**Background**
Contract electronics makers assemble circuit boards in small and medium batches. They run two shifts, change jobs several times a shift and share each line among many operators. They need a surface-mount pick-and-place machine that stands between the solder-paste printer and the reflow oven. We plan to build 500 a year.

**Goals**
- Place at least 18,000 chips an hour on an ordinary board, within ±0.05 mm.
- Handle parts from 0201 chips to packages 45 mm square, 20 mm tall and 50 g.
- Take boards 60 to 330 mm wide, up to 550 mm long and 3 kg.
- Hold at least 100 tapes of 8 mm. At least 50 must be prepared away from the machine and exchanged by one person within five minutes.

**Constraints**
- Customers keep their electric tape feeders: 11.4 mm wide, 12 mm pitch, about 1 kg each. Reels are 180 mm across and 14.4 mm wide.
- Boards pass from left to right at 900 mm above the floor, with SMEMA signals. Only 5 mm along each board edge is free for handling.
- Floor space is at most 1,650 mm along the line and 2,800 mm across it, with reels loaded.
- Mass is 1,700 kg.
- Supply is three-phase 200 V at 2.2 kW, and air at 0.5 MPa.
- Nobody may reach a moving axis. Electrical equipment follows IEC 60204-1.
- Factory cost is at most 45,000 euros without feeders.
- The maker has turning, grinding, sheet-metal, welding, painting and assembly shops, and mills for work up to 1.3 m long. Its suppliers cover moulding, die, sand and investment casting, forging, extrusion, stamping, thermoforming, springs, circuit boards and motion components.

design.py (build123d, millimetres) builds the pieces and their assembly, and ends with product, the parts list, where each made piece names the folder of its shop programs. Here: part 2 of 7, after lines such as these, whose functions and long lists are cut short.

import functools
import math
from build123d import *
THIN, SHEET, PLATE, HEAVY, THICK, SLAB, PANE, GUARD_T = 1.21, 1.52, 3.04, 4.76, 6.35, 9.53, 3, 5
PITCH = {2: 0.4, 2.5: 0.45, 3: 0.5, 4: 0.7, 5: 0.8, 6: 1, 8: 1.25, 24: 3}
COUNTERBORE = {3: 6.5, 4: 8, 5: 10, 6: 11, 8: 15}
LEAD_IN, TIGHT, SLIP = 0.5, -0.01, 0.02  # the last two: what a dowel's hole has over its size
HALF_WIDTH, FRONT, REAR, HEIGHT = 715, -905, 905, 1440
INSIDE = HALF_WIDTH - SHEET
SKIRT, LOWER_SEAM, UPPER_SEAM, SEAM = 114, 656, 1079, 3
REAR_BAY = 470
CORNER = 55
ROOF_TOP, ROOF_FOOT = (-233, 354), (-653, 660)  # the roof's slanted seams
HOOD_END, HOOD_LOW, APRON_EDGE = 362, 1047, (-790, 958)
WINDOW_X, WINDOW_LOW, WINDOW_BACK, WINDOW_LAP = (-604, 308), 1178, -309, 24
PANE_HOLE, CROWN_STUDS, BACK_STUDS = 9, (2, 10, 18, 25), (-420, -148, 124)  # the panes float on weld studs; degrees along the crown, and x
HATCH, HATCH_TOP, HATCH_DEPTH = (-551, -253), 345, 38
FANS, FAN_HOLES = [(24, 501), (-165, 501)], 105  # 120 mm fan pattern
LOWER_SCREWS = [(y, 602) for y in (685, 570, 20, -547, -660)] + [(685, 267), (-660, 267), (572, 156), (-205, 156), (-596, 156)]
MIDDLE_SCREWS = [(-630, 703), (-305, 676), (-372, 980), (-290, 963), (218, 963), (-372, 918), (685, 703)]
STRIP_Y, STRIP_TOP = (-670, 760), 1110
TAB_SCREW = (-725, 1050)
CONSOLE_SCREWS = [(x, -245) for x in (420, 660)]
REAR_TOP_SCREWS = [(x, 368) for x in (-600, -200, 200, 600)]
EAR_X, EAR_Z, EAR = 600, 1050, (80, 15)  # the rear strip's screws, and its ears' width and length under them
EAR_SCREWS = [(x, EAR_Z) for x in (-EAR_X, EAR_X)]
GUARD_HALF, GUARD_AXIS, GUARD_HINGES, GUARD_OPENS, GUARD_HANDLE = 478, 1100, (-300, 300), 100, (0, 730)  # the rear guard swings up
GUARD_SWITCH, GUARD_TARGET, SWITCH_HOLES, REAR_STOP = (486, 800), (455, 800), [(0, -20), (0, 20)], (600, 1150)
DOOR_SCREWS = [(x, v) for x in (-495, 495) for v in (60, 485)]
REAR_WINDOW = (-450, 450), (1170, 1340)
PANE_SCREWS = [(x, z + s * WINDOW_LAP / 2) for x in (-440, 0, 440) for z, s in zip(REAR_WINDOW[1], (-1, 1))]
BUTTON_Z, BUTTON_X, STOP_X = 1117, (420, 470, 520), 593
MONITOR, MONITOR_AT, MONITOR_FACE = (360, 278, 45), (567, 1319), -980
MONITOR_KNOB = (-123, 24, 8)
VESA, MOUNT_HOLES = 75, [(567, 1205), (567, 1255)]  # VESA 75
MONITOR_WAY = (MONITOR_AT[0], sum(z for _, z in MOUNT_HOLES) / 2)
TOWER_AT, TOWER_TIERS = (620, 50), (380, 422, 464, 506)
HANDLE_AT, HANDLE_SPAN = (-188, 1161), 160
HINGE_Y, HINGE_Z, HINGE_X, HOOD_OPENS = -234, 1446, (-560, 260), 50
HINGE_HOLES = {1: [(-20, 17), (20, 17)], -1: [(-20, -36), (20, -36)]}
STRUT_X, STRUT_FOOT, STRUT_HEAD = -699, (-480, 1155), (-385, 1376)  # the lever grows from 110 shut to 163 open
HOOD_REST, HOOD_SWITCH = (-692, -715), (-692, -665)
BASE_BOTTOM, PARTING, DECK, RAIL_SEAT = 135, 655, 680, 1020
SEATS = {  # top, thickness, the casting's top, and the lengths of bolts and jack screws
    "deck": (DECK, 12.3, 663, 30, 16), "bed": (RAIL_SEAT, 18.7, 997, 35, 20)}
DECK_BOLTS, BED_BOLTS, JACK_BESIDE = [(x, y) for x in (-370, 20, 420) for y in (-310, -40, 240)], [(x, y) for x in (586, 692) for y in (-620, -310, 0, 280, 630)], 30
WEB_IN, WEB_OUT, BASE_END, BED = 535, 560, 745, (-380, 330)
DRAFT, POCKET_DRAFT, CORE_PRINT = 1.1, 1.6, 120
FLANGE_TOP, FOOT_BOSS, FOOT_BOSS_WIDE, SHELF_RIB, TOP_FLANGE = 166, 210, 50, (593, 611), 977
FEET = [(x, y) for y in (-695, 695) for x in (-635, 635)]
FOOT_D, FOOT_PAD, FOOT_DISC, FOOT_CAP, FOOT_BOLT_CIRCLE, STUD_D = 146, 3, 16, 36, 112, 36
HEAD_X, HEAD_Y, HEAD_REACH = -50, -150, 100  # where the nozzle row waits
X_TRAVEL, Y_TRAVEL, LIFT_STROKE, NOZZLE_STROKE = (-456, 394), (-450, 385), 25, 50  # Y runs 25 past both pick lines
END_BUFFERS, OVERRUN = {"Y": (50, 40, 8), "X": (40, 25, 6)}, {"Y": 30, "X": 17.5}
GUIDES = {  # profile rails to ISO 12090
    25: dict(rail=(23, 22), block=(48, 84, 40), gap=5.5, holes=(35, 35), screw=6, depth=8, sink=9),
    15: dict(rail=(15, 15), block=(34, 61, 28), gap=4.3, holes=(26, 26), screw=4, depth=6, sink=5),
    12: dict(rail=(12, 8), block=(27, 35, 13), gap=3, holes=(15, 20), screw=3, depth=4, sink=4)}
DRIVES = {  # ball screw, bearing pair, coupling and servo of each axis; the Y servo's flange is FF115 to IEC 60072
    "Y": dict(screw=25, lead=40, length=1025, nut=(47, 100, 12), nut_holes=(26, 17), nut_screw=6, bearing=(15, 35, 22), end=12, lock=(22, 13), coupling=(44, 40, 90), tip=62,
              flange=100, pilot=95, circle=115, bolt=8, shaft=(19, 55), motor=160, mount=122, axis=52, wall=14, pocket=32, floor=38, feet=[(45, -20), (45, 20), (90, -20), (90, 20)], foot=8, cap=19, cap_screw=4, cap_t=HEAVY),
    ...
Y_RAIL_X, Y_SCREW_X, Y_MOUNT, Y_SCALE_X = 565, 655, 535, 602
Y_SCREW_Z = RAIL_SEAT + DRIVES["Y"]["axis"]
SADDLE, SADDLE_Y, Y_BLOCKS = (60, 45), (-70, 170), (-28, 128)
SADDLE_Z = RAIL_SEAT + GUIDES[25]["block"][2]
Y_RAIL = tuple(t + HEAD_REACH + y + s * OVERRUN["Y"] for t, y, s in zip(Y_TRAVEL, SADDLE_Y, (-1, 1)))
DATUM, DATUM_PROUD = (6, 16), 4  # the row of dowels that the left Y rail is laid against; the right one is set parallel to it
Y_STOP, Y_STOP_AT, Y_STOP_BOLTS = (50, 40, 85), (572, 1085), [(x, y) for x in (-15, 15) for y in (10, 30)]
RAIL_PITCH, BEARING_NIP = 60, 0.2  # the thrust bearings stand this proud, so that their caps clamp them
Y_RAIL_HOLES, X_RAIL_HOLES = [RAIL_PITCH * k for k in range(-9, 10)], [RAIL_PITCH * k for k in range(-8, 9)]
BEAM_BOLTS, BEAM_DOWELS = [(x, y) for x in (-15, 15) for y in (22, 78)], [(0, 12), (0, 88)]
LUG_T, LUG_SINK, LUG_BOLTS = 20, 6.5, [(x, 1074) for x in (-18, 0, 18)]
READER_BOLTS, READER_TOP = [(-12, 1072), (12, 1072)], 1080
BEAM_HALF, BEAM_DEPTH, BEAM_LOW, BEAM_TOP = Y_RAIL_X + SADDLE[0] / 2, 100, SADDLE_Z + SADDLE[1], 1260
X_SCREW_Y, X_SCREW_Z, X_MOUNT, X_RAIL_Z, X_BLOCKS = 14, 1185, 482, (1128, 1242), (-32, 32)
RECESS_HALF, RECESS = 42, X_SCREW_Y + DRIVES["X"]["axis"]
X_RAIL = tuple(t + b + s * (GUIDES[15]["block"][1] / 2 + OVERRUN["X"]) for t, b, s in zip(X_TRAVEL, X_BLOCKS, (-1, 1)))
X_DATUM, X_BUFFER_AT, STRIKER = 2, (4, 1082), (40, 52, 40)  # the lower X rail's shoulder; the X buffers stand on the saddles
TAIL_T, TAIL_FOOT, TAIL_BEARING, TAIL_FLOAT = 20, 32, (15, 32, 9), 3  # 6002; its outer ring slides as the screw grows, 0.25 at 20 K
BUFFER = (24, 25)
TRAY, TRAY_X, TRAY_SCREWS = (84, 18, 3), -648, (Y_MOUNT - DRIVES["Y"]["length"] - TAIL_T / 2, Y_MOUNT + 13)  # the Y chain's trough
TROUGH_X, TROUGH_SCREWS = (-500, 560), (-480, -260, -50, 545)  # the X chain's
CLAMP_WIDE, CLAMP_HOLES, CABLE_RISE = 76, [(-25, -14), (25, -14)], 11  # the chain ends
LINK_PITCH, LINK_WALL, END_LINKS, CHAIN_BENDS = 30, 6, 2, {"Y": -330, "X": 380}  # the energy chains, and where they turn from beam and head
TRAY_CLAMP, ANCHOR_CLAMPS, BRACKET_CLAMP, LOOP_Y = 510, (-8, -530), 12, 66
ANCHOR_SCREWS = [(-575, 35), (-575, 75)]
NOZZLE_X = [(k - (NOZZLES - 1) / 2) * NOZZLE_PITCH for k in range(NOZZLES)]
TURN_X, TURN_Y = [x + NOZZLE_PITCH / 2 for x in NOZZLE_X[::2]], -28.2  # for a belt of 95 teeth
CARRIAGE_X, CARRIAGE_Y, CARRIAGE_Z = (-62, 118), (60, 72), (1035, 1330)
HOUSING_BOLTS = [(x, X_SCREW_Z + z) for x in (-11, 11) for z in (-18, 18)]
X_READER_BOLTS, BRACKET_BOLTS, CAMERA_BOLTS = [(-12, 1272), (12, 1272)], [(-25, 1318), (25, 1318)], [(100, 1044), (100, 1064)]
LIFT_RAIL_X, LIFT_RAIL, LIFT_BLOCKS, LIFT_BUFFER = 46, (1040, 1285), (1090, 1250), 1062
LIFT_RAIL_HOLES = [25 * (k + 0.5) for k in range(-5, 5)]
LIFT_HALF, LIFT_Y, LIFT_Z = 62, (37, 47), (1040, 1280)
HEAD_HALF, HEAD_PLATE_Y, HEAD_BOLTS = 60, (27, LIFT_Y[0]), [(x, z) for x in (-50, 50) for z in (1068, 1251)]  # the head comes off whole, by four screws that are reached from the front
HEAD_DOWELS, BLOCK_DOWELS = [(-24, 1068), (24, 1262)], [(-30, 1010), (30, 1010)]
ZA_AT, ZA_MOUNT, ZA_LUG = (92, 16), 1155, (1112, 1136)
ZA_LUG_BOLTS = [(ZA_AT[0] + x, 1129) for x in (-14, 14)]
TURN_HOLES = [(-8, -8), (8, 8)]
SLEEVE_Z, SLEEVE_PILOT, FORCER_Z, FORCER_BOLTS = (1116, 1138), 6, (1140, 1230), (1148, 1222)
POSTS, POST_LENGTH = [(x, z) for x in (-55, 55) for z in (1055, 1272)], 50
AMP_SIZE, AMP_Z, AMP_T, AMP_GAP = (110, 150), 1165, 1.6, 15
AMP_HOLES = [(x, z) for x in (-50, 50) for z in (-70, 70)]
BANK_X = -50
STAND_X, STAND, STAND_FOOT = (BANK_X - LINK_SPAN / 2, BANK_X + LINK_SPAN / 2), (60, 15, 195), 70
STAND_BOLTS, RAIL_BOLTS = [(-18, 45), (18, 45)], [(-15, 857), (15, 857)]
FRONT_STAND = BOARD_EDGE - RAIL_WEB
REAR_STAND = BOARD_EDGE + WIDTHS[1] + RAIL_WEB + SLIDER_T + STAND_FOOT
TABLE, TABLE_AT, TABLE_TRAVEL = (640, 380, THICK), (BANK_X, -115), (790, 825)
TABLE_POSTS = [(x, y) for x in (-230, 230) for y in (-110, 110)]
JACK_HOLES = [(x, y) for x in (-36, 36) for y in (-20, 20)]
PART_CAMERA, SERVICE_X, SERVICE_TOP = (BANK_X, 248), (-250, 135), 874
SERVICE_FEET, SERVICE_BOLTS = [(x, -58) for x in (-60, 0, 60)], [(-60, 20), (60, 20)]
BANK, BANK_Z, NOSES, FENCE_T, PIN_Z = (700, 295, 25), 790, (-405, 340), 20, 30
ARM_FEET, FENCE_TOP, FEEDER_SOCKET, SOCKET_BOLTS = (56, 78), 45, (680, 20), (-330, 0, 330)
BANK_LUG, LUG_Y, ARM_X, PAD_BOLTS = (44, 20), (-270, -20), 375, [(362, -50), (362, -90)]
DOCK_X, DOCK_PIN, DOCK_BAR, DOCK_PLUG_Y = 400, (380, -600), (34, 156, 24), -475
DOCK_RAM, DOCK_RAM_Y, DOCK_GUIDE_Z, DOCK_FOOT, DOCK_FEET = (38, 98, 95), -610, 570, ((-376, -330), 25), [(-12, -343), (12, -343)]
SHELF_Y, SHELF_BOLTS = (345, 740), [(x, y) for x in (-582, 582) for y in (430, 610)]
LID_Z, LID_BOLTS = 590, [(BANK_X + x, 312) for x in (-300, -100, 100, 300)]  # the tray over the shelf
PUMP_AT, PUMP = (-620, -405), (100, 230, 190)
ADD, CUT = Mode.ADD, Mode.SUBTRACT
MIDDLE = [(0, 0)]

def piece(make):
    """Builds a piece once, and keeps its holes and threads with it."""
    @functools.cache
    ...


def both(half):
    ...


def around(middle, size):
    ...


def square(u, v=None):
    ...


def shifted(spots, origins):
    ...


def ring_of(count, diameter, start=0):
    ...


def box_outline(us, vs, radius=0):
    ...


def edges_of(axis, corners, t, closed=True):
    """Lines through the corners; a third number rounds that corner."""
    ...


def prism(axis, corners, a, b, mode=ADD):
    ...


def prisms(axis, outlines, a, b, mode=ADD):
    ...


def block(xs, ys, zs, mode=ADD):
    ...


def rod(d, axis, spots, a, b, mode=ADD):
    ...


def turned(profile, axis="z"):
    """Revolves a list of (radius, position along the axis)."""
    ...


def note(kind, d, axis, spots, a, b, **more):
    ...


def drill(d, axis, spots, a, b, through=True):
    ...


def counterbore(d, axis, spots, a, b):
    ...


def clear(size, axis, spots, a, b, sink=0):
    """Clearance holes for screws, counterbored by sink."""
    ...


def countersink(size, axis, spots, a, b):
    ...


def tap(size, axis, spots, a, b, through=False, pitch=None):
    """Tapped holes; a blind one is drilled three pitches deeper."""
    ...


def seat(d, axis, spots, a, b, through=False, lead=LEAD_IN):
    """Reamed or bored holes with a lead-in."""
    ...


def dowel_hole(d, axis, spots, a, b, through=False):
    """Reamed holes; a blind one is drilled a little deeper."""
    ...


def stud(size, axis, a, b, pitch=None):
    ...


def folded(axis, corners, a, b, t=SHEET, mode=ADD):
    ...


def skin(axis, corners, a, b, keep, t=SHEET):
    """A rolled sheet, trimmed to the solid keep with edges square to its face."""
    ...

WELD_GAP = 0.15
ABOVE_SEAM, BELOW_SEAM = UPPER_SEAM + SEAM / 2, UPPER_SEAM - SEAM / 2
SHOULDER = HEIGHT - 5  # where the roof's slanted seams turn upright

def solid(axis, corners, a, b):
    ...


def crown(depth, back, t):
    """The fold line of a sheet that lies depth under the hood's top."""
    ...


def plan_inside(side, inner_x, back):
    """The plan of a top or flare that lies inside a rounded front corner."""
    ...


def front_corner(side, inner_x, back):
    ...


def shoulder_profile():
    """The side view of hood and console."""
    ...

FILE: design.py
@piece
def make_console_wall():
    with BuildPart() as wall:
        skin("z", front_corner(1, HOOD_END + SEAM, 0), ABOVE_SEAM, HEIGHT + 1, shoulder_profile())
        drill(16.2, "y", [(x, BUTTON_Z) for x in BUTTON_X], FRONT, FRONT + SHEET)
        drill(22.3, "y", [(STOP_X, BUTTON_Z)], FRONT, FRONT + SHEET)
        clear(5, "y", MOUNT_HOLES, FRONT, FRONT + SHEET)
        drill(14, "y", [MONITOR_WAY], FRONT, FRONT + SHEET)  # monitor cable
    return wall.part


@piece
def make_console_plate():  # carries the monitor
    face = FRONT + SHEET
    with BuildPart() as plate:
        prism("y", box_outline((HOOD_END + 15, HALF_WIDTH - CORNER - 5), (BUTTON_Z + 30, MOUNT_HOLES[1][1] + 25), 5), face, face + THICK)
        clear(5, "y", MOUNT_HOLES, face, face + THICK)
        drill(14, "y", [MONITOR_WAY], face, face + THICK)
    return plate.part


@piece
def make_cable_bush():
    with BuildPart() as bush:
        turned([(4.5, -8), (6.7, -8), (7.02, -7), (7.02, 0), (9, 0), (9, 1.5), (5.5, 1.5), (4.5, 0.5)])
    return bush.part


@piece
def make_console_top():
    with BuildPart() as top:
        skin("x", crown(0, ROOF_TOP[0] - 2, SHEET), 0, HALF_WIDTH, solid("z", plan_inside(1, HOOD_END + SEAM, 0), 0, HEIGHT + 1))
        clear(5, "z", CONSOLE_SCREWS, HEIGHT, HEIGHT - SHEET)
    return top.part


@piece
def make_console_tab():
    with BuildPart() as tab:
        prism("x", box_outline(around(TAB_SCREW[0], 50), (TAB_SCREW[1] - 15, ABOVE_SEAM + 35), 5), INSIDE - THICK, INSIDE)
        tap(5, "x", [TAB_SCREW], INSIDE, INSIDE - THICK, True)
    return tab.part


@piece
def make_rear_wall():
    top, foot = ROOF_TOP[1] + 2, ROOF_FOOT[1] + 2
    with BuildPart() as wall:
        folded("z", [(HALF_WIDTH, top), (HALF_WIDTH, REAR, CORNER - SHEET), (-HALF_WIDTH, REAR, CORNER - SHEET), (-HALF_WIDTH, top)], ABOVE_SEAM, HEIGHT)
        prism("x", [(top, SHOULDER), (top - 1, SHOULDER), (top - 1, ABOVE_SEAM), (foot, ABOVE_SEAM)], *both(HALF_WIDTH), CUT)
        prism("y", box_outline(*REAR_WINDOW, 4), REAR, REAR - SHEET, CUT)
        drill(22.3, "y", [REAR_STOP], REAR, REAR - SHEET)
        clear(5, "y", guard_spots(1), REAR, REAR - SHEET)
        clear(4, "y", PANE_SCREWS, REAR, REAR - SHEET)
    return wall.part


@piece
def make_rear_top():
    inset = SHEET + WELD_GAP
    x, y, back = HALF_WIDTH - inset, REAR - inset, ROOF_TOP[1] + 2
    with BuildPart() as top:
        prism("z", [(-x, back), (x, back), (x, y, CORNER - inset), (-x, y, CORNER - inset)], HEIGHT - SHEET, HEIGHT)
        clear(5, "z", REAR_TOP_SCREWS, HEIGHT, HEIGHT - SHEET)
    return top.part


@piece
def make_rear_strip():  # stiffens the rear wall under the guard's hinges; its ears are screwed behind the middle panels
    (wide, long), faces = EAR, (REAR - SHEET, REAR - SHEET - THICK)
    with BuildPart() as strip:
        prism("y", box_outline(both(EAR_X + wide / 2), (EAR_Z - long, STRIP_TOP), 5), *faces)
        prism("y", box_outline(both(EAR_X - wide / 2), (LOWER_SEAM, ABOVE_SEAM), 5), *faces, CUT)
        tap(5, "y", EAR_SCREWS, *faces, True)
    return strip.part


@piece
def make_rear_window():
    xs, zs = ((a - WINDOW_LAP, b + WINDOW_LAP) for a, b in REAR_WINDOW)
    with BuildPart() as window:
        prism("y", box_outline(xs, zs, 5), REAR - SHEET, REAR - SHEET - PANE)
        drill(PANE_HOLE, "y", PANE_SCREWS, REAR - SHEET, REAR - SHEET - PANE)
    return window.part


@piece
def make_rear_guard():  # opens onto the rear bank, nozzle rack, part camera and reject box; the rear tapes come up through the slot under its lip
    sill = LOWER_SEAM + 20
    with BuildPart() as guard:
        prism("y", box_outline(both(GUARD_HALF), (sill, GUARD_AXIS - 7), 6), REAR, REAR + GUARD_T)
        folded("x", [(REAR - 21, LOWER_SEAM), (REAR + GUARD_T, LOWER_SEAM), (REAR + GUARD_T, sill)], *both(REAR_BAY - 4), GUARD_T)
        clear(5, "y", guard_spots(-1) + GUARD_HANDLE_SPOTS, REAR + GUARD_T, REAR)
        clear(4, "y", shifted(SWITCH_HOLES, [GUARD_TARGET]), REAR + GUARD_T, REAR)
    return guard.part


GUARD_HANDLE_SPOTS = [(x, GUARD_HANDLE[1] + 4) for x in around(GUARD_HANDLE[0], HANDLE_SPAN)]


def guard_spots(leaf):
    return shifted(HINGE_HOLES[leaf], [(x, GUARD_AXIS) for x in GUARD_HINGES])


@piece
def make_hinge_pad():
    with BuildPart() as pad:
        block(both(35), (REAR, REAR + GUARD_T), around(GUARD_AXIS + HINGE_HOLES[1][0][1], 25))
        tap(5, "y", shifted(HINGE_HOLES[1], [(0, GUARD_AXIS)]), REAR + GUARD_T, REAR, True)
    return pad.part


@piece
def make_rear_door():  # carries the rear bank's reel rack
    with BuildPart() as door:
        prism("y", box_outline(both(REAR_BAY + 45), (2, 542), 6), 0, PLATE)
        clear(5, "y", DOOR_SCREWS, PLATE, 0)
        prisms("y", [box_outline(around(BANK_X + x, 150), around(z, 8), 4) for x in (-200, 0, 200) for z in range(380, 480, 20)], 0, PLATE, CUT)
    return door.part


# ---- Fittings on the covers; z points out of the panel
@piece
def make_panel_fitting(head, high, neck, depth, bore=0, pitch=1):
    """A button, socket or gland for a 16, 20 or 22 mm panel hole."""
    with BuildPart() as fitting:
        rod(head, "z", MIDDLE, 0, high)
        chamfer(fitting.edges().group_by(Axis.Z)[-1], min(1.5, high / 3))
        stud(neck, "z", 0, -10, pitch)
        rod(neck - 3, "z", MIDDLE, -10, -depth)
        if bore:
            rod(bore, "z", MIDDLE, high, -depth, CUT)
    return fitting.part


@piece
def make_stop_mushroom():
    with BuildPart() as mushroom:
        turned([(0, 4), (14, 4), (14, 18), (20, 20), (20, 30, 4), (0, 33)])
    return mushroom.part


@piece
def make_isolator():
    with BuildPart() as isolator:
        prism("z", box_outline(both(32), both(32), 3), 0, 6)
        rod(58, "z", MIDDLE, 6, 20)
        prism("z", box_outline(both(6), both(28), 4), 20, 34)
        stud(22, "z", 0, -10, 1)
        rod(6, "z", MIDDLE, -10, -34)
    return isolator.part


CONTACT_BLOCK = (46, 50)


@piece
def make_contact_block():  # screws onto the isolator's neck, and clamps the panel
    side, deep = CONTACT_BLOCK
    with BuildPart() as contacts:
        prism("z", box_outline(both(side / 2), both(side / 2), 3), 0, deep)
        rod(6.1, "z", MIDDLE, 0, 36, CUT)
        tap(22, "z", MIDDLE, 0, 11, pitch=1)
    return contacts.part


@piece
def make_tower_pole():
    with BuildPart() as pole:
        turned([(0, 0), (22, 0), (22, 6), (8, 14), (8, 240), (20, 275), (20, TOWER_TIERS[0]), (0, TOWER_TIERS[0])])
        stud(22, "z", 0, -10, 1)
    return pole.part


@piece
def make_tower_tier(high):
    with BuildPart() as tier:
        rod(40, "z", MIDDLE, 0, high)
        chamfer(tier.edges().group_by(Axis.Z)[-1], 1)
    return tier.part


SCREEN = (314, 226)


@piece
def make_monitor():
    wide, high, deep = MONITOR
    with BuildPart() as monitor:
        prism("z", box_outline(both(wide / 2), both(high / 2), 12), -22, 0)
        prism("z", box_outline(both(wide / 2 - 25), both(high / 2 - 20), 20), -deep, -22)
        rod(MONITOR_KNOB[1], "y", [(MONITOR_KNOB[0], -15)], 5 - high / 2, -high / 2 - MONITOR_KNOB[2])
        block(both(SCREEN[0] / 2), around(4, SCREEN[1]), (-3, 0), CUT)
        tap(4, "z", square(VESA / 2), -deep, 8 - deep)
    return monitor.part


@piece
def make_screen():
    with BuildPart() as screen:
        block(both(SCREEN[0] / 2), around(4, SCREEN[1]), (-3, -1))
    return screen.part


@piece
def make_monitor_mount():
    gap, low = FRONT - MONITOR_FACE - MONITOR[2], [(0, z - MONITOR_AT[1]) for _, z in MOUNT_HOLES]
    with BuildPart() as mount:
        prism("z", box_outline(both(48), both(48), 6), gap - 3, gap)
        block(both(20), (low[0][1] - 12, 20), (0, gap - 3))
        clear(4, "z", square(VESA / 2), gap - 3, gap)
        tap(5, "z", low, 0, 10)
        drill(14, "z", [(0, MONITOR_WAY[1] - MONITOR_AT[1])], 0, gap - 3)
    return mount.part


@piece
def make_handle():
    half = HANDLE_SPAN / 2
    with BuildPart() as handle:
        prism("y", [(-half - 12, 0), (-half - 12, 30, 8), (half + 12, 30, 8), (half + 12, 0), (half - 12, 0), (half - 12, 20, 4), (12 - half, 20, 4), (12 - half, 0)], -12, 12)
        block(both(half - 12), (4, 12), (0, 21))
        tap(5, "z", [(-half, -4), (half, -4)], 0, 10)
    return handle.part


@piece
def make_fan():
    with BuildPart() as fan:
        prism("z", box_outline(both(60), both(60), 6), 0, -38)
        rod(114, "z", MIDDLE, 0, -38, CUT)
        block(both(58), both(4), (-38, -34))
        block(both(4), both(58), (-38, -34))
        rod(46, "z", MIDDLE, -4, -38)
        tap(4, "z", square(FAN_HOLES / 2), 0, -10)
    return fan.part


@piece
def make_fan_guard():
    with BuildPart() as guard:
        prism("z", box_outline(both(63), both(63), 5), 0, 8)
        rod(112, "z", MIDDLE, 0, 8, CUT)
        for d in (96, 76, 56):
            rod(d, "z", MIDDLE, 5, 8)
            rod(d - 8, "z", MIDDLE, 5, 8, CUT)
        rod(34, "z", MIDDLE, 5, 8)
        block(both(58), both(2.5), (5, 8))
        block(both(2.5), both(58), (5, 8))
        clear(4, "z", square(FAN_HOLES / 2), 8, 0, 3)
    return guard.part


def tilted(spot, angle):
    y, z, turn = *spot, math.radians(angle)
    return (y * math.cos(turn) - z * math.sin(turn), y * math.sin(turn) + z * math.cos(turn))


@piece
def make_hinge_leaf(leaf, opens=HOOD_OPENS):  # 1 stands still, -1 swings
    under = HEIGHT - HINGE_Z
    with BuildPart() as hinge:
        block(both(30), (leaf * 7, HINGE_HOLES[leaf][0][1] + leaf * 9), (under, under + 3))
        for xs in ((-30, -12), (12, 30)) if leaf > 0 else (both(11.9),):
            rod(10, "x", MIDDLE, *xs)
            block(xs, (0, leaf * 7), (under + 1.5, under + 3))
        if leaf < 0:  # the heel lands on the roof leaf when the hood is open
            prism("x", [tilted(corner, opens) for corner in ((0, under + 3), (13, under + 3), (13, 1), (0, 4))], *both(11.9))
        rod(5 if leaf > 0 else 5.1, "x", MIDDLE, -12, 12, ADD if leaf > 0 else CUT)
        clear(5, "z", HINGE_HOLES[leaf], under + 3, under)
    return hinge.part


def strut_length(opened):
    y, z = tilted((STRUT_HEAD[0] - HINGE_Y, STRUT_HEAD[1] - HINGE_Z), -opened)
    return math.dist(STRUT_FOOT, (HINGE_Y + y, HINGE_Z + z))


STRUT_STROKE, STRUT_PISTON = strut_length(HOOD_OPENS) - strut_length(0), 30


@piece
def make_strut_tube():
    end = STRUT_PISTON + STRUT_STROKE
    with BuildPart() as tube:
        turned([(0, 12), (9, 12), (9, end + 22), (4.05, end + 22), (4.05, end), (7.5, end), (7.5, 18), (0, 18)])
        prism("x", [(-8, 12), (-8, -8, 8), (8, -8, 8), (8, 12)], -4, 4)
        rod(8.05, "x", MIDDLE, -4, 4, CUT)
    return tube.part


@piece
def make_strut_rod():
    eye = strut_length(0)
    with BuildPart() as ram:
        rod(14.9, "z", MIDDLE, STRUT_PISTON - 8, STRUT_PISTON)
        rod(8, "z", MIDDLE, STRUT_PISTON, eye - 12)
        prism("x", [(-8, eye - 12), (-8, eye + 8, 8), (8, eye + 8, 8), (8, eye - 12)], -4, 4)
        rod(8.05, "x", [(0, eye)], -4, 4, CUT)
    return ram.part


STRUT_BOSS = INSIDE - PLATE + STRUT_X - 4.1
CLIP_Z, CLIP_T = STRUT_BOSS + 8.2, 0.7


@piece
def make_strut_pin():
    with BuildPart() as pin:
        turned([(0, 0), (8, 0), (8, STRUT_BOSS), (4, STRUT_BOSS), (4, CLIP_Z), (3, CLIP_Z), (3, CLIP_Z + 0.8), (4, CLIP_Z + 0.8), (4, CLIP_Z + 2.5), (3.5, CLIP_Z + 3), (0, CLIP_Z + 3)])
    return pin.part


@piece
def make_e_clip():
    with BuildPart() as clip:
        rod(12, "z", MIDDLE, 0, CLIP_T)
        rod(6, "z", MIDDLE, 0, CLIP_T, CUT)
        block((0, 7), both(2.6), (0, CLIP_T), CUT)
    clip.part.standard = "DIN6799 6"
    return clip.part


@piece
def make_hood_switch():
    with BuildPart() as switch:
        prism("z", box_outline(both(12), both(34), 3), 0, BUFFER[1] - 0.1)
        clear(4, "z", [(0, -10), (0, 24)], BUFFER[1] - 0.1, 0, BUFFER[1] - 12.1)
    return switch.part


@piece
def make_switch_case(high=25):  # a coded switch, its target or the dock's socket, screwed on from behind
    with BuildPart() as case:
        prism("z", box_outline(both(12), both(30), 3), 0, high)
        tap(4, "z", SWITCH_HOLES, 0, 10)
    return case.part


# ---- Base: one casting, with the Y supports
RIB, LOWER_RIBS, UPPER_RIBS, BED_RIB, BED_WALL = 18, (-660, -238, 260, 685), (-630, -372, 175, 685), 100, 25
SILL, POCKET_RADIUS, CAST_FILLET, CAST_DECK, CAST_TOP = (745, 763), 12, 6, SEATS["deck"][2], SEATS["bed"][2]
WEB_WAYS = [((-560, -420), (215, 335)), ((400, 580), (260, 520))]
RIB_WAY = (585, 690), (280, 560)  # cooling air passes from the right louvres, over the control shelf, to the fans


def tapered(xs, ys, a, b, draft):
    """A block that narrows from a to b."""
    less = abs(b - a) * math.tan(math.radians(draft))
    ends = [box_outline((xs[0] + e, xs[1] - e), (ys[0] + e, ys[1] - e)) for e in (0, less)]
    return Solid.make_loft([Wire(edges_of("z", outline, z)) for outline, z in zip(ends, (a, b))], True)


def between(ribs):
    edges = [-BASE_END - 50] + [y + s * RIB / 2 for y in ribs for s in (-1, 1)] + [BASE_END + 50]
    return list(zip(edges[::2], edges[1::2]))


def base_pattern():
    """The base with its core prints, as it leaves the sand."""
    with BuildPart() as pattern:
        for side in (-1, 1):
            xs = sorted((side * WEB_IN, side * (INSIDE + CORE_PRINT)))
            add([tapered(xs, both(BASE_END), PARTING, z, DRAFT) for z in (BASE_BOTTOM, CAST_TOP)])
        add([tapered(both(INSIDE), BED, PARTING, z, DRAFT) for z in (BASE_BOTTOM, CAST_DECK)])
        for xs in ((1 - WEB_IN, BED_RIB - 7), (BED_RIB + 7, WEB_IN - 1)):
            pocket = tapered(xs, (BED[0] + BED_WALL, BED[1] - BED_WALL), BASE_BOTTOM, CAST_DECK - RIB, POCKET_DRAFT)
            add(pocket.fillet(POCKET_RADIUS, pocket.edges().filter_by_position(Axis.Z, BASE_BOTTOM + 1, DECK)), mode=CUT)
    return pattern.part


def foot_boss(x, y):
    """The boss round a foot's thread: it stands clear of the web, and runs into the end rib."""
    ys = around(y, FOOT_BOSS_WIDE) + around(LOWER_RIBS[0 if y < 0 else -1], RIB)
    return box_outline(around(x, FOOT_BOSS_WIDE), (min(ys), max(ys)), 10)


def base_core(side):
    """The core that forms the ribbed outside of one Y support."""
    outer, floor = side * (INSIDE + 2 * CORE_PRINT), side * WEB_OUT
    window = between(UPPER_RIBS)[2]
    pockets = [(ys, (FLANGE_TOP, SHELF_RIB[0])) for ys in between(LOWER_RIBS)] + [(ys, (SHELF_RIB[1], TOP_FLANGE)) for ys in between(UPPER_RIBS) if ys != window]
    pockets += [(ys, (SHELF_RIB[1], SILL[0])) for ys in between((UPPER_RIBS[1], MIDDLE_SCREWS[1][0], UPPER_RIBS[2]))[1:3]]
    with BuildPart() as core:
        prisms("x", [box_outline(ys, zs, POCKET_RADIUS) for ys, zs in pockets], outer, floor)
        fillet(core.edges().filter_by_position(Axis.X, floor - 1, floor + 1), CAST_FILLET)
        prisms("x", [box_outline(ys, zs, 25) for ys, zs in WEB_WAYS + [(window, (SILL[1], TOP_FLANGE))]], outer, side * (WEB_IN - 30))
        prism("y", box_outline([side * x for x in RIB_WAY[0]], RIB_WAY[1], 25), *around(LOWER_RIBS[2], 2 * RIB))
        prisms("x", [box_outline(around(y, 30), (z - 15, TOP_FLANGE + 15), 10) for y, z in MIDDLE_SCREWS[3:5]], side * INSIDE, side * (INSIDE - 25), CUT)
        prisms("z", [foot_boss(x, y) for x, y in FEET if x * side > 0], FLANGE_TOP - 5, FOOT_BOSS, CUT)
        block((outer, side * INSIDE), both(BASE_END + 50), (0, RAIL_SEAT + 50))
        if side < 0:
            block((outer, HATCH_DEPTH + 4 - HALF_WIDTH), (HATCH[0] - 8, HATCH[1] + 5), (0, FLANGE_TOP + 20))
    return core.part


def drive_feet(axis):
    return DRIVES[axis]["feet"]


Y_RAIL_SCREWS = [(s * Y_RAIL_X, sum(Y_RAIL) / 2 + y) for s in (-1, 1) for y in Y_RAIL_HOLES]
Y_FACES = (Y_TRAVEL[0] + HEAD_REACH + SADDLE_Y[0] - LUG_T, Y_TRAVEL[1] + HEAD_REACH + SADDLE_Y[1])  # where lug and saddle meet the buffers
Y_STOPS = [(s * Y_STOP_AT[0], y + e * END_BUFFERS["Y"][1], e) for s in (-1, 1) for y, e in zip(Y_FACES, (-1, 1))]
Y_STOP_SCREWS = [(x + u, y + e * v) for x, y, e in Y_STOPS for u, v in Y_STOP_BOLTS]
DATUM_PINS = [(-Y_RAIL_X - (GUIDES[25]["rail"][0] + DATUM[0]) / 2, sum(Y_RAIL) / 2 + y) for y in Y_RAIL_HOLES[1::4]]
Y_MOUNT_BOLTS = [(s * Y_SCREW_X + v, Y_MOUNT + u) for s in (-1, 1) for u, v in drive_feet("Y")]
Y_TAIL_BOLTS = [(s * Y_SCREW_X + v, Y_MOUNT - DRIVES["Y"]["length"] - TAIL_T / 2) for s in (-1, 1) for v in both(TAIL_FOOT)]
SWITCH_BOLTS = shifted([(0, -10), (0, 24)], [HOOD_SWITCH])
DECK_STAND_BOLTS = [(x + u, y + s * v) for y, s in ((FRONT_STAND, 1), (REAR_STAND, -1)) for x in STAND_X for u, v in STAND_BOLTS]
ARMS, DOCK_FOOT_X = [(BANK_X + x, NOSES[1]) for x in both(ARM_X)], (BANK[0] / 2 + DOCK_X) / 2
DECK_ARM_BOLTS, DECK_DOCK_BOLTS = [(x, y - v) for x, y in ARMS for v in ARM_FEET], shifted(DOCK_FEET, [(BANK_X + x, 0) for x in both(DOCK_FOOT_X)])
BUSH_BOLTS = shifted([(-19, 0), (19, 0)], shifted(TABLE_POSTS, [TABLE_AT]))
JACK_BOLTS, CAMERA_FEET = shifted(JACK_HOLES, [TABLE_AT]), shifted(square(52, 30), [PART_CAMERA])
DECK_SERVICE_BOLTS = shifted(SERVICE_FEET, [(x, PART_CAMERA[1]) for x in SERVICE_X])


def unit_feet(size):
    return [(0, y) for y in both(size[1] / 2 + 8)]


PUMP_BOLTS = shifted(unit_feet(PUMP), [PUMP_AT])


@piece
def make_base():
    with BuildPart() as base:
        add(base_pattern())
        add([base_core(-1), base_core(1)], mode=CUT)
        tap(8, "z", DECK_BOLTS, CAST_DECK, CAST_DECK - RIB, True)
        for side in (-1, 1):
            tap(8, "z", seat_bolts(side), CAST_TOP, CAST_TOP - 14)
            tap(5, "x", LOWER_SCREWS + MIDDLE_SCREWS, side * INSIDE, side * (INSIDE - 12))
        tap(24, "z", FEET, BASE_BOTTOM, BASE_BOTTOM + 55)
        tap(8, "z", SHELF_BOLTS, BASE_BOTTOM, BASE_BOTTOM + 16)
        tap(5, "z", PUMP_BOLTS, BASE_BOTTOM, FLANGE_TOP, True)
    return base.part


def seat_bolts(side):
    """The bolts of one seat; side is 0 for the deck."""
    return [(side * x, y) for x, y in BED_BOLTS] if side else DECK_BOLTS


def seat_jacks(side):
    return shifted(seat_bolts(side), [(0, JACK_BESIDE)])


def seat_sizes(side):
    return SEATS["bed" if side else "deck"]


def seat_outline(side):
    return box_outline((side * (WEB_IN + 7), side * (INSIDE - 1.5)), both(BASE_END - 7), 5) if side else box_outline(both(WEB_IN - 20), BED, 5)


@piece
def make_seat(side, stock=0):
    """The deck plate, or the bed of one Y axis; with stock on its top, before it is ground."""
    face, thick = seat_sizes(side)[:2]
    top, low = face + stock, face - thick
    if side:
        holes = {4: SWITCH_BOLTS, 6: Y_RAIL_SCREWS + Y_TAIL_BOLTS + [HOOD_REST], 8: Y_MOUNT_BOLTS + Y_STOP_SCREWS}
    else:
        holes = {5: BUSH_BOLTS + JACK_BOLTS + CAMERA_FEET + DECK_SERVICE_BOLTS + LID_BOLTS, 8: DECK_STAND_BOLTS + DECK_ARM_BOLTS + DECK_DOCK_BOLTS}
    with BuildPart() as plate:
        prism("z", seat_outline(side), low, top)
        countersink(8, "z", seat_bolts(side), top, low)
        tap(8, "z", seat_jacks(side), top, low, True)
        for size, spots in holes.items():
            if own := [(x, y) for x, y in spots if x * side >= 0]:
                tap(size, "z", own, top, low, True)
        if side < 0:
            dowel_hole(DATUM[0] + TIGHT, "z", DATUM_PINS, top, low, True)
    return plate.part


@piece
def make_grout(side):
    face, thick, casting = seat_sizes(side)[:3]
    with BuildPart() as grout:
        prism("z", seat_outline(side), casting, face - thick)
        rod(9, "z", seat_bolts(side) + seat_jacks(side), casting, face - thick, CUT)
    return grout.part


FOOT_BOLTS, COLLAR, FOOT_RECESS, FOOT_FLANGE = ring_of(6, FOOT_BOLT_CIRCLE), (56, 7), 7.3, 6  # the collar turns in the recess as the foot is set


@piece
def make_foot_disc():
    with BuildPart() as disc:
        turned([(0, FOOT_PAD), (FOOT_D / 2, FOOT_PAD), (FOOT_D / 2, FOOT_DISC - 2), (FOOT_D / 2 - 2, FOOT_DISC), (0, FOOT_DISC)])
        tap(6, "z", FOOT_BOLTS, FOOT_DISC, FOOT_PAD, True)
    return disc.part


@piece
def make_foot_cap():
    recess, top = COLLAR[0] / 2 + 0.3, FOOT_DISC + FOOT_FLANGE
    with BuildPart() as cap:
        turned([(recess, FOOT_DISC), (64, FOOT_DISC), (64, top), (48, top), (41, FOOT_CAP), (23.3, FOOT_CAP), (23.3, FOOT_DISC + FOOT_RECESS), (recess, FOOT_DISC + FOOT_RECESS)])
        clear(6, "z", FOOT_BOLTS, top, FOOT_DISC)
    return cap.part


@piece
def make_foot_stud():
    collar, neck, top = FOOT_DISC + COLLAR[1], SKIRT + 4, BASE_BOTTOM + 45
    with BuildPart() as foot:
        turned([(0, FOOT_DISC), (COLLAR[0] / 2, FOOT_DISC), (COLLAR[0] / 2, collar), (23, collar), (23, 44), (STUD_D / 2, 54), (STUD_D / 2, neck - 8), (10, neck - 8), (10, neck), (12, neck), (12, top - 2), (10, top), (2.5, top), (0, top - 2.5)])
        note("stud", 24, "z", MIDDLE, top, neck, pitch=PITCH[24])
        drill(8, "y", [(0, 100)], *both(STUD_D / 2))  # for a tommy bar
    return foot.part


# ---- Guides: x along the rail, z up from its seat. All of the gantry
def rail_outline(size, play=0):
    wide, high = GUIDES[size]["rail"]
    half = [(wide / 2 + play, -play), (wide / 2 + play, 0.5 * high + play), (0.4 * wide + play, 0.5 * high + play), (0.4 * wide + play, 0.75 * high - play), (wide / 2 + play, 0.75 * high - play), (wide / 2 + play, high + play)]
    return half + [(-y, z) for y, z in half[::-1]]


@piece
def make_rail(size, length, holes):
    guide = GUIDES[size]
    with BuildPart() as rail:
        prism("x", rail_outline(size), *both(length / 2))
        clear(guide["screw"], "z", [(x, 0) for x in holes], guide["rail"][1], 0, guide["sink"])
    return rail.part


def block_holes(size):
    return square(*(h / 2 for h in GUIDES[size]["holes"]))


@piece
def make_guide_block(size):
    guide = GUIDES[size]
    wide, long, high = guide["block"]
    with BuildPart() as carriage:
        block(both(0.36 * long), both(wide / 2), (guide["gap"], high))
        block(both(long / 2), both(wide / 2 - 0.5), (guide["gap"], high - 0.5))  # end caps with wipers
        prism("x", rail_outline(size, 0.03), *both(long / 2), CUT)
        tap(guide["screw"], "z", block_holes(size), high, high - guide["depth"])
    return carriage.part


@piece
def make_scale(length):
    with BuildPart() as tape:
        block(both(length / 2), both(5), (0, 1.5))
    return tape.part


# ---- Screw drives: x runs along the screw toward the motor, from the face of the motor mount; z up from the screw's axis
def motor_bolts(axis):
    return ring_of(4, DRIVES[axis]["circle"], 45)


@piece
def make_motor_mount(axis):
    drive = DRIVES[axis]
    half, long, (_, outside, wide) = drive["flange"] / 2, drive["mount"], drive["bearing"]
    pocket = (wide + outside // 7, long - drive["wall"])
    with BuildPart() as mount:
        block((BEARING_NIP, long), both(half), (-drive["axis"], half))
        prism("z", box_outline(pocket, both(drive["pocket"]), drive["flange"] / 8), half, -drive["floor"], CUT)
        seat(outside, "x", MIDDLE, BEARING_NIP, wide)
        drill(outside - 5, "x", MIDDLE, BEARING_NIP, pocket[0])
        seat(drive["pilot"], "x", MIDDLE, long, long - 4)
        drill(drive["coupling"][0] + 2, "x", MIDDLE, long, pocket[1] - drive["flange"] / 8)
        clear(drive["foot"], "z", drive["feet"], -drive["floor"], -drive["axis"])
        tap(drive["bolt"], "x", motor_bolts(axis), long, long - 2.25 * drive["bolt"])
        tap(drive["cap_screw"], "x", square(drive["cap"]), BEARING_NIP, 2.5 * drive["cap_screw"])
        if axis == "Y":
            tap(4, "z", [(TRAY_SCREWS[1] - Y_MOUNT, 0)], half, half - 10)
    return mount.part


@piece
def make_bearing_cap(axis):
    drive = DRIVES[axis]
    with BuildPart() as cap:
        prism("x", box_outline(*[both(drive["cap"] + 1.7 * drive["cap_screw"])] * 2, 4), 0, -drive["cap_t"])
        drill(drive["bearing"][1] - 5, "x", MIDDLE, 0, -drive["cap_t"])
        clear(drive["cap_screw"], "x", square(drive["cap"]), -drive["cap_t"], 0)
    return cap.part


def lock_pitch(axis):
    return 1 if DRIVES[axis]["bearing"][0] > 8 else 0.75

@piece
def make_ball_screw(axis):
    drive = DRIVES[axis]
    bore, _, wide = drive["bearing"]
    with BuildPart() as screw:
        rod(drive["screw"], "x", MIDDLE, -drive["length"] + 6, -6)
        rod(min(drive["screw"], 20), "x", MIDDLE, -drive["length"], 0)
        rod(bore, "x", MIDDLE, 0, wide - 1)
        stud(bore, "x", wide - 1, wide + drive["lock"][1] + 1, lock_pitch(axis))
        rod(drive["end"], "x", MIDDLE, wide, drive["tip"])
        if axis != "ZA":
            rod(TAIL_BEARING[0], "x", MIDDLE, -drive["length"], -drive["length"] - TAIL_BEARING[2] - 2)
    return screw.part


@piece
def make_ball_nut(axis):  # from the seat of its flange
    drive = DRIVES[axis]
    (body, long, flange), (u, v), size = drive["nut"], drive["nut_holes"], drive["nut_screw"]
    with BuildPart() as nut:
        rod(body - 0.03, "x", MIDDLE, 0, long - flange)
        prism("x", box_outline(both(u + 1.2 * size), both(max(v + size, body / 2 + 1)), size), -flange, 0)
        rod(drive["screw"] + 0.06, "x", MIDDLE, -flange, long, CUT)
        clear(size, "x", square(u, v), -flange, 0)
    return nut.part


@piece
def make_lock_nut(axis):
    drive = DRIVES[axis]
    (outside, long), (bore, _, wide) = drive["lock"], drive["bearing"]
    with BuildPart() as nut:
        rod(outside, "x", MIDDLE, wide, wide + long)
        block((wide + long / 2, wide + long), both(outside), (0.43 * outside, outside), CUT)
        block((wide + long / 2, wide + long), both(outside), (-0.43 * outside, -outside), CUT)
        tap(bore, "x", MIDDLE, wide, wide + long, True, lock_pitch(axis))
    return nut.part


@piece
def make_coupling(axis):
    drive = DRIVES[axis]
    outside, start, end = drive["coupling"]
    middle = (start + end) / 2
    with BuildPart() as coupling:
        rod(outside, "x", MIDDLE, start, middle - 3)
        rod(outside - 5, "x", MIDDLE, middle - 3, middle + 3)
        rod(outside, "x", MIDDLE, middle + 3, end)
        rod(drive["end"], "x", MIDDLE, start, middle, CUT)
        rod(drive["shaft"][0], "x", MIDDLE, middle, end, CUT)
    return coupling.part


@piece
def make_servo(axis):
    drive = DRIVES[axis]
    half, face, long, flange = drive["flange"] / 2, drive["mount"], drive["motor"], drive["flange"] / 10
    with BuildPart() as servo:
        prism("x", box_outline(both(half), both(half), flange / 2), face, face + flange)
        rod(drive["pilot"] - 0.03, "x", MIDDLE, face - 3, face)
        prism("x", ring_of(8, 2 * (half - 1) / math.cos(math.pi / 8), 22.5), face + flange, face + 0.8 * long)
        rod(1.6 * half, "x", MIDDLE, face + 0.8 * long, face + long)  # encoder
        block(around(face + 0.65 * long, half / 2), both(half / 3), (half - 2, half + 8))  # power and encoder sockets
        rod(drive["shaft"][0] + 0.06, "x", MIDDLE, face - 3, face + 0.7 * long, CUT)
        clear(drive["bolt"], "x", motor_bolts(axis), face + flange, face)
    return servo.part


@piece
def make_servo_shaft(axis):
    drive = DRIVES[axis]
    with BuildPart() as shaft:
        rod(drive["shaft"][0], "x", MIDDLE, drive["mount"] - drive["shaft"][1], drive["mount"] + 0.7 * drive["motor"] - 0.05)
    return shaft.part


TAIL_FOOT_T = 15


@piece
def make_tail_block():  # from the screw's shoulder
    low, top = -DRIVES["Y"]["axis"], DRIVES["Y"]["flange"] / 2
    half = [(40, low), (40, low + TAIL_FOOT_T), (23, low + TAIL_FOOT_T, 3.5), (23, top)]
    with BuildPart() as tail:
        prism("x", half + [(-c[0], *c[1:]) for c in half[::-1]], 0, -TAIL_T)
        seat(TAIL_BEARING[1] + 0.02, "x", MIDDLE, 0, -TAIL_BEARING[2] - TAIL_FLOAT)
        drill(TAIL_BEARING[1] - 7, "x", MIDDLE, 0, -TAIL_T)
        clear(6, "z", [(-TAIL_T / 2, y) for y in both(TAIL_FOOT)], low + TAIL_FOOT_T, low)
        tap(4, "z", [(-TAIL_T / 2, 0)], top, top - 10)
    return tail.part


@piece
def make_y_stop():  # from the seat of its buffer
    wide, deep, high = Y_STOP
    with BuildPart() as stop:
        block(both(wide / 2), (0, deep), (RAIL_SEAT, RAIL_SEAT + high))
        clear(8, "z", Y_STOP_BOLTS, RAIL_SEAT + high, RAIL_SEAT)
        tap(8, "y", [(0, Y_STOP_AT[1])], 0, 16)
    return stop.part


# ---- Beam: y from the seat of the X rails, z from the floor
SADDLE_BOLTS, SADDLE_SINK, BEAM_SINK = [(x, y + at) for at in Y_BLOCKS for y, x in block_holes(25)], 22, 22
X_RAIL_SCREWS = [(sum(X_RAIL) / 2 + x, z) for z in X_RAIL_Z for x in X_RAIL_HOLES]
X_MOUNT_BOLTS = [(X_MOUNT + u, X_SCREW_Z + v) for u, v in drive_feet("X")]
X_TAIL_BOLTS = [(X_MOUNT - DRIVES["X"]["length"] - TAIL_T / 2, X_SCREW_Z + v) for v in both(TAIL_FOOT)]
BEAM_FEET, BEAM_PINS = (shifted(spots, [(-Y_RAIL_X, 0), (Y_RAIL_X, 0)]) for spots in (BEAM_BOLTS, BEAM_DOWELS))
CROSS_HOLES = [(-v, u) for u, v in CLAMP_HOLES]  # of a clamp whose cables run along x
BEAM_CLAMP_HOLES = shifted(CROSS_HOLES, [(ANCHOR_CLAMPS[1], LOOP_Y)])
BEAM_WALLS = dict(front=13, bottom=14, floor=12, thin=7)


@piece
def make_saddle():
    half, top = SADDLE[0] / 2, SADDLE_Z + SADDLE[1]
    with BuildPart() as saddle:
        block(both(half), SADDLE_Y, (SADDLE_Z, top))
        clear(6, "z", SADDLE_BOLTS, top, SADDLE_Z, SADDLE_SINK)
        clear(8, "z", BEAM_BOLTS, SADDLE_Z, top, BEAM_SINK)
        tap(6, "y", LUG_BOLTS, SADDLE_Y[0], SADDLE_Y[0] + 14)
        for side in (-1, 1):
            tap(3, "x", READER_BOLTS, side * half, side * (half - 6))
            tap(6, "x", [X_BUFFER_AT], side * half, side * (half - 11))
        dowel_hole(6 + TIGHT, "z", BEAM_DOWELS, top, top - 11)
    return saddle.part


@piece
def make_y_lug():  # carries the ball nut beside the saddle
    out, drive = Y_SCREW_X - Y_RAIL_X, DRIVES["Y"]
    with BuildPart() as lug:
        prism("y", [(-30, SADDLE_Z), (out - 36, SADDLE_Z, 7), (out - 36, Y_SCREW_Z - 32, 5), (out + 36, Y_SCREW_Z - 32, 5), (out + 36, Y_SCREW_Z + 32, 5), (-30, Y_SCREW_Z + 32)], *both(LUG_T / 2))
        seat(drive["nut"][0], "y", [(out, Y_SCREW_Z)], *both(LUG_T / 2), True)
        tap(6, "y", shifted(square(*drive["nut_holes"]), [(out, Y_SCREW_Z)]), *both(LUG_T / 2), True)
        clear(6, "y", LUG_BOLTS, *both(LUG_T / 2), LUG_SINK)
        counterbore(COUNTERBORE[6], "y", LUG_BOLTS, LUG_T / 2, LUG_T / 2 - LUG_SINK)  # either face may meet the buffer
    return lug.part


@piece
def make_y_reader():
    with BuildPart() as reader:
        block((0, 14), both(20), (RAIL_SEAT + 2, READER_TOP))
        clear(3, "x", READER_BOLTS, 14, 0)
    return reader.part


def beam_blank(stock=0):
    """The extrusion; with stock on the rail seats, the recess floor and the underside, before they are milled."""
    (low, high), (front, bottom, floor, thin) = around(X_SCREW_Z, 2 * RECESS_HALF), BEAM_WALLS.values()
    back, face, under = BEAM_DEPTH - thin, -X_DATUM if stock else 0, BEAM_LOW - stock
    with BuildPart() as blank:
        prism("x", [(face, under), (BEAM_DEPTH, under), (BEAM_DEPTH, BEAM_TOP, 3), (face, BEAM_TOP), (face, high), (RECESS - stock, high), (RECESS - stock, low), (face, low)], *both(BEAM_HALF))
        voids = [((front, back), (BEAM_LOW + bottom, low - thin)), ((front, back), (high + thin, BEAM_TOP - thin)), ((RECESS + floor, back), (low, high))]
        prisms("x", [box_outline(ys, zs, 3) for ys, zs in voids], *both(BEAM_HALF), CUT)
    return blank.part


X_DATUM_Z, TROUGH_BOLTS = X_RAIL_Z[0] - GUIDES[15]["rail"][0] / 2, [(x, LOOP_Y) for x in TROUGH_SCREWS]


@piece
def make_beam():
    _, bottom, floor, thin = BEAM_WALLS.values()
    with BuildPart() as beam:
        add(beam_blank())
        block(both(BEAM_HALF), (-X_DATUM, 0), (BEAM_LOW, X_DATUM_Z))
        tap(4, "y", X_RAIL_SCREWS, 0, 8)
        tap(6, "y", X_MOUNT_BOLTS + X_TAIL_BOLTS, RECESS, RECESS + floor, True)
        tap(8, "z", BEAM_FEET, BEAM_LOW, BEAM_LOW + bottom, True)
        dowel_hole(6 + SLIP, "z", BEAM_PINS, BEAM_LOW, BEAM_LOW + 10)
        tap(4, "z", ANCHOR_SCREWS + TROUGH_BOLTS, BEAM_TOP, BEAM_TOP - thin, True)
        drill(4.5, "z", BEAM_CLAMP_HOLES, BEAM_TOP, BEAM_TOP - thin)  # room for the tips of the clamp's screws
    return beam.part


TRAY_FLOOR, ANCHOR_TOP = Y_SCREW_Z + DRIVES["Y"]["flange"] / 2 + TRAY[2], BEAM_TOP + PLATE


@piece
def make_cable_tray():
    wide, high, wall = TRAY
    low = TRAY_FLOOR - wall
    with BuildPart() as tray:
        block(around(TRAY_X, wide), (TRAY_SCREWS[0] - 10, TRAY_SCREWS[1] + 22), (low, low + high))
        block(around(TRAY_X, wide - 2 * wall), both(1000), (TRAY_FLOOR, low + high), CUT)
        clear(4, "z", [(-Y_SCREW_X, y) for y in TRAY_SCREWS], TRAY_FLOOR, low)
        tap(3, "z", shifted(CLAMP_HOLES, [(TRAY_X, TRAY_CLAMP)]), TRAY_FLOOR, low, True)
    return tray.part


@piece
def make_chain_end():  # the end bracket with its strain relief, and the links next to it
    half, high = CLAMP_WIDE / 2 - 0.3, CABLE_RISE + 8
    links = [-20 - LINK_PITCH * (k + 0.5) for k in range(END_LINKS)]
    with BuildPart() as end:
        block(both(half), both(6), (0, high))
        block(both(half), (-20, 0), (0, 3))
        block(both(half - LINK_WALL), both(6), around(CABLE_RISE, 9.4), CUT)  # rubber jaws close on the cables
        clear(3, "z", CLAMP_HOLES, 3, 0)
        for side in (-1, 1):
            xs = (side * half, side * (half - LINK_WALL))
            block(xs, (-20, 0), (0, high))
            prisms("x", [box_outline(around(y, LINK_PITCH + 8), (1, high), 8) for y in links], *xs)
        for zs in ((1, 3.5), (high - 2.5, high)):
            prisms("z", [box_outline(both(half), around(y, 10)) for y in links], *zs)
    return end.part


@piece
def make_chain_trough():
    wide, high, wall = TRAY
    with BuildPart() as trough:
        block(TROUGH_X, around(LOOP_Y, wide), (BEAM_TOP, BEAM_TOP + high))
        block(both(1000), around(LOOP_Y, wide - 2 * wall), (BEAM_TOP + wall, BEAM_TOP + high), CUT)
        clear(4, "z", TROUGH_BOLTS, BEAM_TOP + wall, BEAM_TOP)
    return trough.part


@piece
def make_cable_anchor():
    (left, right), (near, far), front, end = around(TRAY_X, TRAY[0]), around(LOOP_Y, CLAMP_WIDE), ANCHOR_CLAMPS[0] - 24, ANCHOR_CLAMPS[1] + 24
    with BuildPart() as anchor:
        prism("z", [(left, front, 5), (right, front, 5), (right, near, 8), (end, near, 5), (end, far, 5), (left, far, 5)], BEAM_TOP, ANCHOR_TOP)
        clear(4, "z", ANCHOR_SCREWS, ANCHOR_TOP, BEAM_TOP)
        tap(3, "z", shifted(CLAMP_HOLES, [(TRAY_X, ANCHOR_CLAMPS[0])]) + BEAM_CLAMP_HOLES, ANCHOR_TOP, BEAM_TOP, True)
    return anchor.part


# ---- Head
CARRIAGE_BOLTS = shifted(block_holes(15), [(x, z) for x in X_BLOCKS for z in X_RAIL_Z])
LIFT_RAIL_SCREWS = [spot for spot in shifted([(0, z) for z in LIFT_RAIL_HOLES], [(x, sum(LIFT_RAIL) / 2) for x in both(LIFT_RAIL_X)]) if min(math.dist(spot, bolt) for bolt in CARRIAGE_BOLTS) > 8]
LIFT_BOLTS = shifted([(v, u) for u, v in block_holes(12)], [(x, z) for x in both(LIFT_RAIL_X) for z in LIFT_BLOCKS])
ZA_MOUNT_BOLTS = [(ZA_AT[0] + v, ZA_MOUNT + u) for u, v in drive_feet("ZA")]
FORCER_SCREWS = [(x, z) for x in NOZZLE_X for z in FORCER_BOLTS]
TURN_SCREWS = shifted(TURN_HOLES, [(x, TURN_Y) for x in TURN_X])
SHELF_T, FRONT_PLATE = 5, HEAD_PLATE_Y[0] - POST_LENGTH
SADDLE_FACE = Y_RAIL_X - SADDLE[0] / 2
STRIKER_X = [s * (SADDLE_FACE - END_BUFFERS["X"][1] - STRIKER[0] / 2) - x for s, x in zip((-1, 1), X_TRAVEL)]
STRIKER_BOLTS = [(0, X_BUFFER_AT[1] + z) for z in (-7, 9)]
STRIKER_SCREWS = shifted(STRIKER_BOLTS, [(x, 0) for x in STRIKER_X])
AMP_SPOTS = shifted(AMP_HOLES, [(0, AMP_Z)])
AMP_Y = [FRONT_PLATE - PLATE - AMP_GAP - k * (AMP_GAP + AMP_T) for k in range(5)]  # four boards, then the cover
ROD_TOP = FORCER_Z[1] + NOZZLE_STROKE


@piece
def make_carriage():
    front, back = CARRIAGE_Y
    with BuildPart() as plate:
        prism("y", box_outline(CARRIAGE_X, CARRIAGE_Z, 5), front, back)
        clear(4, "y", CARRIAGE_BOLTS, front, back, 4.5)
        clear(5, "y", HOUSING_BOLTS, front, back, 5.5)
        clear(3, "y", X_READER_BOLTS, front, back, 3.5)
        tap(3, "y", LIFT_RAIL_SCREWS, front, back, True)
        tap(4, "y", ZA_MOUNT_BOLTS + CAMERA_BOLTS + BRACKET_BOLTS, front, back, True)
        tap(6, "y", [(0, LIFT_BUFFER)] + STRIKER_SCREWS, front, back, True)
    return plate.part


@piece
def make_x_striker():  # behind the carriage, under the beam
    wide, deep, high = STRIKER
    with BuildPart() as striker:
        block(both(wide / 2), (CARRIAGE_Y[1], CARRIAGE_Y[1] + deep), around(X_BUFFER_AT[1], high))
        clear(6, "y", STRIKER_BOLTS, CARRIAGE_Y[1] + deep, CARRIAGE_Y[1])
    return striker.part


@piece
def make_x_housing():  # holds the X ball nut behind the carriage
    drive, middle = DRIVES["X"], (HEAD_REACH + X_SCREW_Y, X_SCREW_Z)
    with BuildPart() as housing:
        block(both(20), (CARRIAGE_Y[1], middle[0] + 28), around(X_SCREW_Z, 58))
        seat(drive["nut"][0], "x", [middle], -20, 20, True)
        tap(5, "x", shifted(square(*drive["nut_holes"][::-1]), [middle]), -20, -8)
        tap(5, "y", HOUSING_BOLTS, CARRIAGE_Y[1], CARRIAGE_Y[1] + 11)
    return housing.part


@piece
def make_x_reader():
    with BuildPart() as reader:
        block(both(20), (CARRIAGE_Y[1], HEAD_REACH + 20), (BEAM_TOP + 2, BEAM_TOP + 22))
        tap(3, "y", X_READER_BOLTS, CARRIAGE_Y[1], CARRIAGE_Y[1] + 8)
    return reader.part


LOOP_SHELF = 1383


@piece
def make_cable_bracket():
    with BuildPart() as bracket:
        folded("x", [(HEAD_REACH + LOOP_Y + TRAY[0] / 2, LOOP_SHELF), (CARRIAGE_Y[1], LOOP_SHELF), (CARRIAGE_Y[1], 1305)], *both(40), PLATE)
        clear(4, "y", BRACKET_BOLTS, CARRIAGE_Y[1] + PLATE, CARRIAGE_Y[1])
        tap(3, "z", shifted(CROSS_HOLES, [(BRACKET_CLAMP, HEAD_REACH + LOOP_Y)]), LOOP_SHELF, LOOP_SHELF - PLATE, True)
    return bracket.part


def buffer_slot(ys, play):
    radius = BUFFER[0] / 2
    prism("y", box_outline(both(radius + 0.5 + play), (LIFT_BUFFER - radius - play, LIFT_BUFFER + radius + LIFT_STROKE + play), radius + 0.5 + play), *ys, CUT)


@piece
def make_lift_plate():
    (front, back), (low, high), ear = LIFT_Y, LIFT_Z, ZA_AT[0] + 22
    with BuildPart() as plate:
        prism("y", [(-LIFT_HALF, low), (LIFT_HALF, low), (LIFT_HALF, ZA_LUG[0], 7), (ear, ZA_LUG[0], 3), (ear, ZA_LUG[1], 3), (LIFT_HALF, ZA_LUG[1], 7), (LIFT_HALF, high, 3), (-LIFT_HALF, high, 3)], front, back)
        buffer_slot(LIFT_Y, 0)  # its ends stop the lift
        prism("y", box_outline(both(40), (1120, 1225), 10), front, back, CUT)
        clear(3, "y", LIFT_BOLTS, front, back, 3.5)
        tap(4, "y", HEAD_BOLTS + ZA_LUG_BOLTS, front, back, True)
        dowel_hole(4 + TIGHT, "y", HEAD_DOWELS, front, back, True)
    return plate.part
